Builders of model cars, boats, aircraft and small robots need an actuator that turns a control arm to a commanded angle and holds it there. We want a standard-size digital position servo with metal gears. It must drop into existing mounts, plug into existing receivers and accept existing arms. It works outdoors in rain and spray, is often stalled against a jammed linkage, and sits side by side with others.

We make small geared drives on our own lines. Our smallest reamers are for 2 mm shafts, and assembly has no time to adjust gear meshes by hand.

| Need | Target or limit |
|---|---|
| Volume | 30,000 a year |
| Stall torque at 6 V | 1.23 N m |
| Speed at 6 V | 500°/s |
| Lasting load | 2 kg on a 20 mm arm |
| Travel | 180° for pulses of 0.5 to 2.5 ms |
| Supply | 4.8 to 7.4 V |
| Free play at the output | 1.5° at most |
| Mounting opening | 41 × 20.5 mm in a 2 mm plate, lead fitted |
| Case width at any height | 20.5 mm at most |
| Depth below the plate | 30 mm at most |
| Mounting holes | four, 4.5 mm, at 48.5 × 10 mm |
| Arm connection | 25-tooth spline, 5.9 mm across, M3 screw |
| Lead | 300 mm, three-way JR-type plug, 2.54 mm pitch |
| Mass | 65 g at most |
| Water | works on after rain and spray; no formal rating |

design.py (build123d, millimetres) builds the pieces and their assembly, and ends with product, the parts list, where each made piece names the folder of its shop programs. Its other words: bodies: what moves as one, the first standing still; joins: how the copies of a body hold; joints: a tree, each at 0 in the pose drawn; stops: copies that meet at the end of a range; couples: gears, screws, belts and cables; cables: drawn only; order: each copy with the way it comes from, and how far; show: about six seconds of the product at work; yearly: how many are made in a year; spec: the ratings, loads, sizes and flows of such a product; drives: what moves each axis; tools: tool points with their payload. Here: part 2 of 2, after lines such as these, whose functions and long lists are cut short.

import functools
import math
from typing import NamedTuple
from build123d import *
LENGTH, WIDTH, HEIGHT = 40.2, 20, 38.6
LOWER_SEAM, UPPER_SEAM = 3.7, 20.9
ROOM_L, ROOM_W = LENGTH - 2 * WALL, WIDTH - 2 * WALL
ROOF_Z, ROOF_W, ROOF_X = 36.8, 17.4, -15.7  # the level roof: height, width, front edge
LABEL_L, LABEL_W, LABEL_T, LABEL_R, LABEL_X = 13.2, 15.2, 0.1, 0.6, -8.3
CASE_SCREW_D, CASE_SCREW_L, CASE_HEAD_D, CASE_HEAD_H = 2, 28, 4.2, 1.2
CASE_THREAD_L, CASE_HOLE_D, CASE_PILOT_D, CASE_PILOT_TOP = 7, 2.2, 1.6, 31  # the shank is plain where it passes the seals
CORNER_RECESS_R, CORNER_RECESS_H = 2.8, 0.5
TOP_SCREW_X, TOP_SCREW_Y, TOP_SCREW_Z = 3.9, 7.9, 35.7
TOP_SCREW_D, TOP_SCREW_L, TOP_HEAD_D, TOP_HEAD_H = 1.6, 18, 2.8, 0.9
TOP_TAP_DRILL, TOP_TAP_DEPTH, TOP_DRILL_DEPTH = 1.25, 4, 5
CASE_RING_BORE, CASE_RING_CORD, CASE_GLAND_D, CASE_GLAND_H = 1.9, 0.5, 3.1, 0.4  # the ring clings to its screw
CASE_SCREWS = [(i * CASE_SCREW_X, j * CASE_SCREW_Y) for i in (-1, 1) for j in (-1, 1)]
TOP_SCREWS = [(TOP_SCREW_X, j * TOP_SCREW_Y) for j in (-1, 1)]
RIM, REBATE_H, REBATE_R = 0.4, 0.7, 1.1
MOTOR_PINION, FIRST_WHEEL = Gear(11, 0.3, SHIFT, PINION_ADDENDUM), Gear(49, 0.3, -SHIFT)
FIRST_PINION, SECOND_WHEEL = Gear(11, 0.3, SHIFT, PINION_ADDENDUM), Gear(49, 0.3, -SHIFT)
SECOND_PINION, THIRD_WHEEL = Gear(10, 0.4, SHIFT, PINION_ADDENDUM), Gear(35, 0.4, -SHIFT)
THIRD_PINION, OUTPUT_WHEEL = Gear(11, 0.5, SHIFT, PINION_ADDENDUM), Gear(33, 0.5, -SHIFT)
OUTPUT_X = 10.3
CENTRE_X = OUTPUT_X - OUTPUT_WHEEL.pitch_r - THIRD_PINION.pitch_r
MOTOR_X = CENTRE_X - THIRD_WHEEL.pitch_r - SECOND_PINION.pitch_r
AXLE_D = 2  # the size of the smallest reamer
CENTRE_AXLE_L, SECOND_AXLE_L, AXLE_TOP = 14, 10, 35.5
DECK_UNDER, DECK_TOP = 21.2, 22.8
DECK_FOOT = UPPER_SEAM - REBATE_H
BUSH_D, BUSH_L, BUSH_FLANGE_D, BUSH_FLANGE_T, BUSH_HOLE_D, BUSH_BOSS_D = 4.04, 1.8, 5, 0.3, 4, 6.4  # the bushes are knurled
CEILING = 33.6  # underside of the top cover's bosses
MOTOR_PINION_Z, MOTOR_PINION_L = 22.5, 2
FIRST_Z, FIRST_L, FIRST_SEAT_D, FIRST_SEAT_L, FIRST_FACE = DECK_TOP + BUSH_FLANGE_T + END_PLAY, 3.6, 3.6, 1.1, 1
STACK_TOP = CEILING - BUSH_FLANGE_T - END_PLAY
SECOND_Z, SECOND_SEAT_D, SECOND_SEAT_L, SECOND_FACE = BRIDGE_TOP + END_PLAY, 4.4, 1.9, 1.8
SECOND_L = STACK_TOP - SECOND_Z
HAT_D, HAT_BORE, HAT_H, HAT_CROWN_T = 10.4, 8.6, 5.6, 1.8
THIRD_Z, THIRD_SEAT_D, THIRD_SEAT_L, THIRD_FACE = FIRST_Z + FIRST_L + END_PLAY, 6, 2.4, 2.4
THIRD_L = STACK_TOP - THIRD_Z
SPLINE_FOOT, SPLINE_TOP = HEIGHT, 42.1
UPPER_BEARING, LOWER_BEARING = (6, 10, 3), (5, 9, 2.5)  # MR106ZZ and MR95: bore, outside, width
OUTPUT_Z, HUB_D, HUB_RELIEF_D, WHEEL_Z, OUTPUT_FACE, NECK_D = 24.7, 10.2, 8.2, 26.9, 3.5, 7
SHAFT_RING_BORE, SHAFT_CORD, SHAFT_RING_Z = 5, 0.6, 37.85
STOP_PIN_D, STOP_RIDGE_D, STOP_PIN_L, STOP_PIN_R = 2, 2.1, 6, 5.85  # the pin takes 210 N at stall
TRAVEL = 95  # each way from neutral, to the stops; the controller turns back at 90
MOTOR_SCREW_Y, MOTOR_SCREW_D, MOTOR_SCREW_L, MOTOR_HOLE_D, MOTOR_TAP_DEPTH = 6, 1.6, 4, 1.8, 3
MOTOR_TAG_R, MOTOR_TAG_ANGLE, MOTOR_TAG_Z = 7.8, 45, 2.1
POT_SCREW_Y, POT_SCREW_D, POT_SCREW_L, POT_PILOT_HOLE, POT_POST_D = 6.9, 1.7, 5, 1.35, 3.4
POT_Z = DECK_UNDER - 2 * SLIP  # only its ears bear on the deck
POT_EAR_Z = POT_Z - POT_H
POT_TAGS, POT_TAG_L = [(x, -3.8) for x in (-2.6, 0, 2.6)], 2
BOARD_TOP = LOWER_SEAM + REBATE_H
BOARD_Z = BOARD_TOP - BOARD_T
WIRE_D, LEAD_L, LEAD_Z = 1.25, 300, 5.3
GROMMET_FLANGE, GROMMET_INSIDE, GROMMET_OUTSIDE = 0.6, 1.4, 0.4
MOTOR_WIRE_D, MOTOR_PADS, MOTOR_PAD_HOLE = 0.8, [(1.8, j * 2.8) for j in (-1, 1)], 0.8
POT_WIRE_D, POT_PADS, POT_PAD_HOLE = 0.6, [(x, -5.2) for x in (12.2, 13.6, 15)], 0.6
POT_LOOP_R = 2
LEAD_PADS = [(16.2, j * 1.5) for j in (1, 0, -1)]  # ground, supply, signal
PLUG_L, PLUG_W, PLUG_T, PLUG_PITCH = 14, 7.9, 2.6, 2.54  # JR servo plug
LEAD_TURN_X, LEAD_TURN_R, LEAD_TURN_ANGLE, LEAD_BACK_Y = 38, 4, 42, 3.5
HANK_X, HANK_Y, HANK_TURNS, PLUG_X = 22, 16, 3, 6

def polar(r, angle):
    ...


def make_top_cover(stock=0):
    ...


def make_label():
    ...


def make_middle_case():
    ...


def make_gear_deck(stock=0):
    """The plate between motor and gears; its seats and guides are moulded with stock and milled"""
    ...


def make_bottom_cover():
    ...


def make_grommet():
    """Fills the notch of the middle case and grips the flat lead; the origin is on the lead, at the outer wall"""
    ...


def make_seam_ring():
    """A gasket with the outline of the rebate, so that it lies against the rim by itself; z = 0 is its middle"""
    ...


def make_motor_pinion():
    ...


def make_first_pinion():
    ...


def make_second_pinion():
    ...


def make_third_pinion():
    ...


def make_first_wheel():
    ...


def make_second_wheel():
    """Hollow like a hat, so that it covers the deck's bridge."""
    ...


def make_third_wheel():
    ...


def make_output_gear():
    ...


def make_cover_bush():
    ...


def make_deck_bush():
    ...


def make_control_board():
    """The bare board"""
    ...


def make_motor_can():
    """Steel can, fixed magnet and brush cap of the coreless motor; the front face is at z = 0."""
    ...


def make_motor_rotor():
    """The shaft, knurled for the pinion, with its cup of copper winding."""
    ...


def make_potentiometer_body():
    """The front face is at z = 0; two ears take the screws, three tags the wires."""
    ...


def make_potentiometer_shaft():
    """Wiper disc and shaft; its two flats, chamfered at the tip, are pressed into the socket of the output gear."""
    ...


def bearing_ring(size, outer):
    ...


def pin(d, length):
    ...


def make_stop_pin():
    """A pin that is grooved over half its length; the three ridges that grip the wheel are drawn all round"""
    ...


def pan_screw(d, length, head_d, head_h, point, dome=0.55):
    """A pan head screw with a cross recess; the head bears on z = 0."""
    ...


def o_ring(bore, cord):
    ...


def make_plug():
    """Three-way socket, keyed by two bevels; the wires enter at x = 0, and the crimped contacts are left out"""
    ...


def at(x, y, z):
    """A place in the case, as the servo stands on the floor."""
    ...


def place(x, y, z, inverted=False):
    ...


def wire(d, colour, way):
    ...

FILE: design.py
def lead_way(k):
    """Wire k of the flat lead: from its pad through the grommet, out and back under itself, round the hank, into the plug."""
    side, (pad_x, pad_y) = (1 - k) * WIRE_D, LEAD_PADS[k]
    low, rise = WIRE_D / 2 + 0.1, WIRE_D + 0.1
    turn_y, turn_z = polar(LEAD_TURN_R, -LEAD_TURN_ANGLE)
    out_y, out_z = LEAD_BACK_Y - 2 * turn_y, low - 2 * turn_z
    # along the middle wire: a point, its heading, and the way across the flat lead
    flat, rolled, turned = (0, 1, 0), (0, *polar(1, 90 - LEAD_TURN_ANGLE)), (*polar(1, 40), 0)
    spine = [(at(ROOM_L / 2 - GROMMET_INSIDE, 0, LEAD_Z), (1, 0, 0), flat), (at(LENGTH / 2 + GROMMET_OUTSIDE, 0, LEAD_Z), (1, 0, 0), flat),
             (((LENGTH / 2 + LEAD_TURN_X) / 2, 0.8 * out_y, out_z), (1, -0.2, 0), flat), ((LEAD_TURN_X, out_y, out_z), (1, 0, 0), flat),
             ((LEAD_TURN_X + LEAD_TURN_R, out_y + turn_y, out_z + turn_z), (0, turn_y, turn_z), rolled), ((LEAD_TURN_X, LEAD_BACK_Y, low), (-1, 0, 0), flat),
             (((LEAD_TURN_X + HANK_X) / 2, (LEAD_BACK_Y + HANK_Y) / 2, low), (*polar(1, 130), 0), turned)]
    corners = [point for point, _, _ in spine[1:]] + [(PLUG_X, HANK_Y, low)]
    hank_r = (LEAD_L - sum(map(math.dist, corners, corners[1:]))) / (2 * math.pi * HANK_TURNS)
    way = [(at(pad_x - 0.7, pad_y, BOARD_TOP + WIRE_D / 2), (1, 0, 0.2)), *(([p + side * a for p, a in zip(point, across)], heading) for point, heading, across in spine)]
    for quarter in range(4 * HANK_TURNS + 1):
        dx, dy = polar(hank_r - side, -90 - 90 * quarter)
        way.append(((HANK_X + dx, HANK_Y + hank_r + dy, low + rise * quarter / 4), (*polar(1, 180 - 90 * quarter), 0)))
    return way + [((PLUG_X - 1.8, HANK_Y + (1 - k) * PLUG_PITCH, PLUG_T / 2), (-1, 0, 0))]


def motor_way(j):
    """From a motor tag under the cradle wall, and over the board's edge into its hole."""
    (tag_x, tag_y), (pad_x, pad_y) = polar(MOTOR_TAG_R, MOTOR_TAG_ANGLE), MOTOR_PADS[j > 0]
    rise_x, rise_y = -1.4, j * 6.6
    across = (pad_x - rise_x, pad_y - rise_y, 0)
    return [(at(MOTOR_X + tag_x, j * tag_y, MOTOR_TAG_Z), (1, j * 0.4, 0)), (at(rise_x, rise_y, 5), (0, 0, 1)), (at(rise_x, rise_y, 7), (0, 0, 1)),
            (at((rise_x + pad_x) / 2, (rise_y + pad_y) / 2, 9.5), across), (at(pad_x, pad_y, 7), (0, 0, -1)), (at(pad_x, pad_y, BOARD_TOP), (0, 0, -1))]


def pot_way(k):
    """From a tag of the potentiometer to its hole, in a loop that lets the board swing out."""
    (tag_x, tag_y), (pad_x, pad_y) = POT_TAGS[k], POT_PADS[k]
    start_x, top, r = OUTPUT_X + tag_x, POT_EAR_Z - POT_TAG_L, POT_LOOP_R
    along = lambda share: start_x + share * (pad_x - start_x)
    return [(at(start_x, tag_y, top), (0, 0, -1)), (at(along(0.1), tag_y + r, top - r), (0.2, 1, 0)), (at(along(0.45), tag_y + 2.5 * r, top - 2 * r), (0.3, 0, -1)),
            (at(along(0.9), pad_y + r, top - 3 * r), (0.2, -1, 0)), (at(pad_x, pad_y, top - 4 * r), (0, 0, -1)), (at(pad_x, pad_y, BOARD_TOP), (0, 0, -1))]


if __name__ == "__main__":
    cover_bush, seam_ring = make_cover_bush(), make_seam_ring()
    case_screw = pan_screw(CASE_SCREW_D, CASE_SCREW_L, CASE_HEAD_D, CASE_HEAD_H, 1.2, dome=0.7)
    top_screw = pan_screw(TOP_SCREW_D, TOP_SCREW_L, TOP_HEAD_D, TOP_HEAD_H, 0.3)
    motor_screw = pan_screw(MOTOR_SCREW_D, MOTOR_SCREW_L, 3.2, 1.3, 0.3)
    pot_screw = pan_screw(POT_SCREW_D, POT_SCREW_L, 3.2, 1.4, 1)
    case_ring = o_ring(CASE_RING_BORE, CASE_RING_CORD)
    assembly = Compound(children=[
        place(0, 0, LOWER_SEAM) * make_middle_case(),  # Middle case-1
        place(0, 0, 0) * make_top_cover(),  # Top cover-1
        place(0, 0, 0) * make_bottom_cover(),  # Bottom cover-1
        place(0, 0, 0) * make_gear_deck(),  # Gear deck-1
        place(LABEL_X, 0, ROOF_Z) * make_label(),  # Label-1
        place(OUTPUT_X, 0, OUTPUT_Z) * make_output_gear(),  # Output gear-1
        place(OUTPUT_X + STOP_PIN_R, 0, WHEEL_Z) * make_stop_pin(),  # Stop pin-1
        place(OUTPUT_X, 0, CEILING) * bearing_ring(UPPER_BEARING, False),  # Upper bearing inner ring-1
        place(OUTPUT_X, 0, CEILING) * bearing_ring(UPPER_BEARING, True),  # Upper bearing outer ring-1
        place(OUTPUT_X, 0, OUTPUT_Z) * bearing_ring(LOWER_BEARING, False),  # Lower bearing inner ring-1
        place(OUTPUT_X, 0, OUTPUT_Z) * bearing_ring(LOWER_BEARING, True),  # Lower bearing outer ring-1
        place(CENTRE_X, 0, STACK_TOP, True) * make_third_pinion(),  # Third pinion-1
        place(CENTRE_X, 0, STACK_TOP - THIRD_SEAT_L) * make_third_wheel(),  # Third wheel-1
        place(MOTOR_X, 0, SECOND_Z) * make_second_pinion(),  # Second pinion-1
        place(MOTOR_X, 0, SECOND_Z + SECOND_SEAT_L - HAT_H) * make_second_wheel(),  # Second wheel-1
        place(CENTRE_X, 0, FIRST_Z) * make_first_pinion(),  # First pinion-1
        place(CENTRE_X, 0, FIRST_Z + FIRST_SEAT_L - FIRST_FACE) * make_first_wheel(),  # First wheel-1
        place(MOTOR_X, 0, MOTOR_PINION_Z) * make_motor_pinion(),  # Motor pinion-1
        place(CENTRE_X, 0, AXLE_TOP - CENTRE_AXLE_L) * pin(AXLE_D, CENTRE_AXLE_L),  # Centre axle-1
        place(MOTOR_X, 0, AXLE_TOP - SECOND_AXLE_L) * pin(AXLE_D, SECOND_AXLE_L),  # Second axle-1
        place(CENTRE_X, 0, DECK_TOP + BUSH_FLANGE_T, True) * make_deck_bush(),  # Deck bush-1
        *[place(x, 0, CEILING - BUSH_FLANGE_T) * cover_bush for x in (CENTRE_X, MOTOR_X)],  # Cover bush
        place(MOTOR_X, 0, DECK_UNDER) * make_motor_can(),  # Motor can-1
        place(MOTOR_X, 0, DECK_UNDER) * make_motor_rotor(),  # Motor rotor-1
        place(OUTPUT_X, 0, POT_Z) * make_potentiometer_body(),  # Potentiometer body-1
        place(OUTPUT_X, 0, POT_Z) * make_potentiometer_shaft(),  # Potentiometer shaft-1
        place(0, 0, BOARD_Z) * make_control_board(),  # Control board-1
        place(LENGTH / 2, 0, LEAD_Z) * make_grommet(),  # Grommet-1
        Location((PLUG_X, HANK_Y, 0)) * make_plug(),  # Plug-1
        *[place(0, 0, z) * seam_ring for z in (UPPER_SEAM - REBATE_H / 2, LOWER_SEAM + REBATE_H / 2)],  # Seam ring
        place(OUTPUT_X, 0, SHAFT_RING_Z) * o_ring(SHAFT_RING_BORE, SHAFT_CORD),  # Shaft ring-1
        *[place(x, y, CORNER_RECESS_H + CASE_GLAND_H / 2) * case_ring for x, y in CASE_SCREWS],  # Case screw ring
        *[place(x, y, CORNER_RECESS_H, True) * case_screw for x, y in CASE_SCREWS],  # Case screw
        *[place(x, y, TOP_SCREW_Z) * top_screw for x, y in TOP_SCREWS],  # Top screw
        *[place(MOTOR_X, j * MOTOR_SCREW_Y, DECK_TOP) * motor_screw for j in (-1, 1)],  # Motor screw
        *[place(OUTPUT_X, j * POT_SCREW_Y, POT_EAR_Z, True) * pot_screw for j in (-1, 1)],  # Potentiometer screw
    ])

ABOVE, BELOW = [0, 0, 1], [0, 0, -1]
MOTOR = "coreless DC motor 17 x 20, knurled shaft 2, 6 V (7.4 V at most), 19500 rpm, stall 9.4 mN m at 3.25 A"
POTENTIOMETER = "servo potentiometer 10 x 10, 5k linear, 220 deg, flatted shaft 3"
# static ratings 218 and 168 N; at stall on a 20 mm horn they take 155 and 159 N, and no more on 7.4 V, where the controller limits the drive;
# a stall on a 10 mm horn gives 264 and 206 N, a static safety of 0.8, which does for a slow swing that need not be quiet
MR106, MR95 = "ball bearing MR106ZZ 6 x 10 x 3", "ball bearing MR95, open, 5 x 9 x 2.5"
STALL_TORQUE, SPEED = 1.23, 500  # N m and degrees a second at the output, on 6 V


def copies(name, count):
    return [f"{name}-{k + 1}" for k in range(count)]


def made(name, material, finish, **more):
    return {name: {"folder": name.lower().replace(" ", "_"), "material": material, "finish": finish, **more}}


def mesh(follows, drive, pinion_gear, wheel_gear, between):
    return {"follows": follows, "drive": drive, "ratio": -wheel_gear.teeth / pinion_gear.teeth, "between": between}


product = {
    "name": "Standard digital metal-gear servo",
    "yearly": 30000,
    "pieces": {
        **made("Middle case", "aluminium 6063-T6", "#0a8fe0 anodised aluminium",
               threads=[{"male": False, "d": TOP_SCREW_D, "pitch": 0.35, "from": [x, y, DECK_FOOT - LOWER_SEAM], "to": [x, y, DECK_FOOT - LOWER_SEAM - TOP_TAP_DEPTH]} for x, y in TOP_SCREWS]),
        **made("Top cover", "PA6-GF30", "#2c2c30 plastic"),
        **made("Bottom cover", "PA6-GF30", "#2c2c30 plastic"),
        **made("Gear deck", "PA6-GF30", "#2c2c30 plastic"),
        **made("Label", "PET", "white plastic"),
        **made("Output gear", "stainless steel 420", "stainless steel"),
        **made("Third pinion", "case-hardening steel 16MnCr5", "steel"),
        **made("Third wheel", "alloy steel 42CrMo4", "steel"),
        **made("Second pinion", "case-hardening steel 16MnCr5", "steel"),
        **made("Second wheel", "brass C360", "brass"),
        **made("First pinion", "case-hardening steel 16MnCr5", "steel"),
        **made("First wheel", "brass C260", "brass"),
        **made("Motor pinion", "brass C360", "brass"),
        **made("Deck bush", "brass C360", "brass"),
        **made("Cover bush", "brass C360", "brass"),
        **made("Control board", "FR4", "green plastic"),
        **made("Grommet", "silicone", "black rubber"),
        **made("Seam ring", "silicone", "black rubber"),
        "Motor can": {"bought": MOTOR, "material": "steel, nickel plated", "finish": "nickel", "grams": 14,
                      "threads": [{"male": False, "d": MOTOR_SCREW_D, "pitch": 0.35, "from": [0, j * MOTOR_SCREW_Y, 0], "to": [0, j * MOTOR_SCREW_Y, -MOTOR_TAP_DEPTH]} for j in (-1, 1)]},
        "Motor rotor": {"bought": MOTOR, "material": "hardened steel shaft, copper winding", "finish": "copper", "grams": 2},
        "Potentiometer body": {"bought": POTENTIOMETER, "material": "PBT-GF30", "finish": "black plastic", "grams": 0.7},
        "Potentiometer shaft": {"bought": POTENTIOMETER, "material": "acetal (POM)", "finish": "white plastic", "grams": 0.2},
        "Upper bearing inner ring": {"bought": MR106, "material": "bearing steel 100Cr6, hardened", "finish": "ground steel", "grams": 0.2},
        "Upper bearing outer ring": {"bought": MR106, "material": "bearing steel 100Cr6, hardened", "finish": "ground steel", "grams": 0.5},
        "Lower bearing inner ring": {"bought": MR95, "material": "bearing steel 100Cr6, hardened", "finish": "ground steel", "grams": 0.17},
        "Lower bearing outer ring": {"bought": MR95, "material": "bearing steel 100Cr6, hardened", "finish": "ground steel", "grams": 0.37},
        "Centre axle": {"bought": "hardened and ground pin 2 h6 x 14, steel", "material": "hardened steel, 60 HRC", "finish": "ground steel", "grams": 0.34},
        "Second axle": {"bought": "hardened and ground pin 2 h6 x 10, steel", "material": "hardened steel, 60 HRC", "finish": "ground steel", "grams": 0.24},
        "Stop pin": {"bought": "grooved pin 2 x 6, half-length reverse-taper grooves, DIN 1474", "material": "alloy steel, hardened to 45 HRC", "finish": "steel", "grams": 0.15},
        "Shaft ring": {"bought": "ORING 5x0.6", "material": "rubber NBR"},
        "Case screw ring": {"bought": "ORING 1.9x0.5", "material": "rubber NBR"},
        "Case screw": {"bought": "truss head tapping screw for plastics 2 x 28, cross recess, head 4.2", "material": "steel, nickel plated", "finish": "nickel", "grams": 0.7,
                       "threads": [{"male": True, "d": CASE_SCREW_D, "pitch": -0.9, "from": [0, 0, -CASE_SCREW_L + CASE_THREAD_L], "to": [0, 0, -CASE_SCREW_L]}]},
        "Top screw": {"bought": "precision pan head screw M1.6 x 18, cross recess, head 2.8, sealing coat under the head", "material": "steel, nickel plated", "finish": "nickel", "grams": 0.28,
                      "threads": [{"male": True, "d": TOP_SCREW_D, "pitch": 0.35, "from": [0, 0, 0], "to": [0, 0, -TOP_SCREW_L]}]},
        "Motor screw": {"bought": "ISO7045 M1.6x4"},
        "Potentiometer screw": {"bought": "TAPPING 1.7x5"},
        "Plug": {"bought": "servo plug, JR type, 3 ways, 2.54 pitch, DC supply 4.8 to 7.4 V 3 A and signal", "material": "PA6, plated contacts", "finish": "black plastic", "grams": 0.5},
    },
    "bodies": {
        "frame": ["Middle case-1"],
        "output": ["Output gear-1", "Stop pin-1", "Upper bearing inner ring-1", "Lower bearing outer ring-1", "Potentiometer shaft-1"],
        "third gear": ["Third wheel-1", "Third pinion-1"],
        "second gear": ["Second wheel-1", "Second pinion-1"],
        "first gear": ["First wheel-1", "First pinion-1"],
        "rotor": ["Motor rotor-1", "Motor pinion-1"],
    },
    "joins": [
        ["First wheel-1", "First pinion-1", "press"], ["Second wheel-1", "Second pinion-1", "press"], ["Third wheel-1", "Third pinion-1", "press"],
        ["Motor pinion-1", "Motor rotor-1", "press"], ["Stop pin-1", "Output gear-1", "press"],
        ["Potentiometer shaft-1", "Output gear-1", "press"],
        # shoulders hold both bearings along the axis
        ["Lower bearing outer ring-1", "Output gear-1", "press"],
        # the centre axle is a push fit, shut in between motor and cover; drawing it frees the first gear
        ["Deck bush-1", "Gear deck-1", "press"], ["Second axle-1", "Gear deck-1", "press"],
        *[[bush_copy, "Top cover-1", "press"] for bush_copy in copies("Cover bush", 2)],
        ["Label-1", "Top cover-1", "glue"],
        # the motor screws and top screws take thread lock, the wires solder and a bead of adhesive, teeth, axles and shaft ring grease; none of these is drawn
    ],
    "joints": [
        {"name": "output", "type": "hinge", "on": "frame", "moves": "output", "at": at(OUTPUT_X, 0, CEILING), "axis": ABOVE, "range": [-TRAVEL, TRAVEL]},
        {"name": "third gear", "type": "hinge", "on": "frame", "moves": "third gear", "at": at(CENTRE_X, 0, THIRD_Z + THIRD_L / 2), "axis": ABOVE},
        {"name": "second gear", "type": "hinge", "on": "frame", "moves": "second gear", "at": at(MOTOR_X, 0, SECOND_Z + SECOND_L / 2), "axis": ABOVE},
        {"name": "first gear", "type": "hinge", "on": "frame", "moves": "first gear", "at": at(CENTRE_X, 0, FIRST_Z + FIRST_L / 2), "axis": ABOVE},
        {"name": "rotor", "type": "hinge", "on": "frame", "moves": "rotor", "at": at(MOTOR_X, 0, DECK_UNDER), "axis": ABOVE},
    ],
    "stops": [{"joint": "output", "at": end, "between": ["Stop pin-1", "Top cover-1"]} for end in (-TRAVEL, TRAVEL)],
    "couples": [
        mesh("third gear", "output", THIRD_PINION, OUTPUT_WHEEL, ["Third pinion-1", "Output gear-1"]),
        mesh("second gear", "third gear", SECOND_PINION, THIRD_WHEEL, ["Second pinion-1", "Third wheel-1"]),
        mesh("first gear", "second gear", FIRST_PINION, SECOND_WHEEL, ["First pinion-1", "Second wheel-1"]),
        mesh("rotor", "first gear", MOTOR_PINION, FIRST_WHEEL, ["Motor pinion-1", "First wheel-1"]),
    ],
    # held to 5.7 V, and behind bridge and lead, the motor gives 8.5 mN m and 18500 rpm, through 208:1 at 70%; a third of stall is lasting
    "drives": [{"joint": "output", "by": ["Motor can-1", "Motor rotor-1"], "rated": STALL_TORQUE / 3, "peak": STALL_TORQUE, "speed": SPEED, "brake": False}],
    # no horn is fitted: the payload is what the lasting torque holds on a 20 mm horn, and is set on the axis
    "tools": [{"on": "Output gear-1", "at": at(OUTPUT_X, 0, SPLINE_TOP), "payload_kg": 2}],
    # Supply: 4.8 to 7.4 V from the receiver; plug, red and brown 22 AWG wires, J1. The motor takes 1 A at the lasting torque and 2.9 A in a stall. There is no fuse.
    # Limits, in the firmware of U1: it reads the supply on R8 and R9 and holds the bridge's mean voltage to 5.7 V; it brakes the motor before it reverses it;
    # and when the output has stood for 1 s under more than a third of the drive (the winding warms by 22 K), it falls back to that third.
    # Logic: 3.3 V, 10 mA, from regulator U2; it feeds controller U1 and the potentiometer.
    # Command: a pulse of 0.5 to 2.5 ms for 180 degrees, on the orange wire, J1.3, to U1.
    # Motor: H-bridge of MOSFETs Q1 to Q4 (8 A), J2, red and black wires.
    # Position: potentiometer RV1 on three wires, its wiper to the converter of U1.
    # There is no brake and no stop button: cutting the supply stops the drive.
    # The lead is one flat cable, drawn as its three wires
    "cables": [
        *[wire(WIRE_D, colour, lead_way(k)) for k, colour in enumerate(("#5a3020", "#c8281e", "#f07820"))],
        *[wire(MOTOR_WIRE_D, colour, motor_way(j)) for j, colour in ((1, "red"), (-1, "black"))],
        *[wire(POT_WIRE_D, colour, pot_way(k)) for k, colour in enumerate(("black", "white", "red"))],
    ],
    "order": [
        {"put": ["Middle case-1"]},
        {"group": "drive", "steps": [
            {"put": ["Gear deck-1"]},
            {"put": ["Deck bush-1"], "from": ABOVE, "travel": 10},
            {"group": "first gear", "steps": [{"put": ["First wheel-1"]}, {"put": ["First pinion-1"], "from": ABOVE, "travel": 5}]},
            {"put": ["@first gear"], "from": [0, -1, 0], "travel": 20},
            {"put": ["Centre axle-1", "Second axle-1"], "from": ABOVE, "travel": 15},
            {"group": "motor", "steps": [{"put": ["Motor can-1", "Motor rotor-1"]}, {"put": ["Motor pinion-1"], "from": ABOVE, "travel": 5}]},
            {"put": ["@motor"], "from": BELOW, "travel": 12},
            {"put": copies("Motor screw", 2), "from": ABOVE, "travel": 18},
            {"put": ["Potentiometer body-1", "Potentiometer shaft-1"], "from": BELOW, "travel": 30},
            {"put": copies("Potentiometer screw", 2), "from": BELOW, "travel": 22},
        ]},
        {"put": ["@drive"], "from": ABOVE, "travel": 25},
        {"put": ["Seam ring-1"], "from": ABOVE, "travel": 18},
        {"group": "second gear", "steps": [{"put": ["Second wheel-1"]}, {"put": ["Second pinion-1"], "from": ABOVE, "travel": 5}]},
        {"put": ["@second gear"], "from": ABOVE, "travel": 14},
        {"group": "output", "steps": [
            {"put": ["Output gear-1"]},
            {"put": ["Stop pin-1"], "from": ABOVE, "travel": 16},
            {"put": ["Lower bearing inner ring-1", "Lower bearing outer ring-1"], "from": BELOW, "travel": 5},
        ]},
        # the potentiometer is at its electrical centre, with a post under its back; the stop pin points to the lead end
        {"put": ["@output"], "from": ABOVE, "travel": 14},
        {"group": "third gear", "steps": [{"put": ["Third wheel-1"]}, {"put": ["Third pinion-1"], "from": BELOW, "travel": 5}]},
        {"put": ["@third gear"], "from": ABOVE, "travel": 18},
        {"put": ["Upper bearing inner ring-1", "Upper bearing outer ring-1"], "from": ABOVE, "travel": 10},
        # a thin sleeve carries the ring over the spline
        {"put": ["Shaft ring-1"], "from": ABOVE, "travel": 8},
        {"group": "cover", "steps": [{"put": ["Top cover-1"]}, {"put": copies("Cover bush", 2), "from": BELOW, "travel": 16}]},
        {"put": ["@cover"], "from": ABOVE, "travel": 24},
        {"put": copies("Top screw", 2), "from": ABOVE, "travel": 26},
        # from here the servo lies upside down: the programmed board rests on the four ribs, and the gasket in its rebate
        # grommet, board and plug come joined by the lead, and go on in one; they stand as three steps
        {"put": ["Grommet-1"], "from": BELOW, "travel": 10},
        {"put": ["Control board-1"], "from": BELOW, "travel": 10},
        {"put": ["Plug-1"], "from": ABOVE, "travel": 10},
        {"put": ["Seam ring-2"], "from": BELOW, "travel": 10},
        {"put": ["Bottom cover-1"], "from": BELOW, "travel": 10},
        *[{"group": f"sealed screw {k}", "steps": [{"put": [f"Case screw-{k}"]}, {"put": [f"Case screw ring-{k}"], "from": ABOVE, "travel": 30}]} for k in range(1, 5)],
        *[{"put": [f"@sealed screw {k}"], "from": BELOW, "travel": 32} for k in range(1, 5)],
        {"put": ["Label-1"], "from": ABOVE, "travel": 8},
    ],
    "show": [
        {"move": {"output": 90}, "seconds": 1.2},
        {"move": {"output": -90}, "seconds": 2},
        {"move": {"output": 45}, "seconds": 1.2},
        {"move": {"output": -45}, "seconds": 0.8},
        {"move": {"output": 0}, "seconds": 0.8},
    ],
    "spec": {
        "grams": 64,  # with the lead
        "volts": 6,
        "watts": 17,  # at stall
        "loads": [{"joint": "output", "newton_metres": STALL_TORQUE}],
    },
}
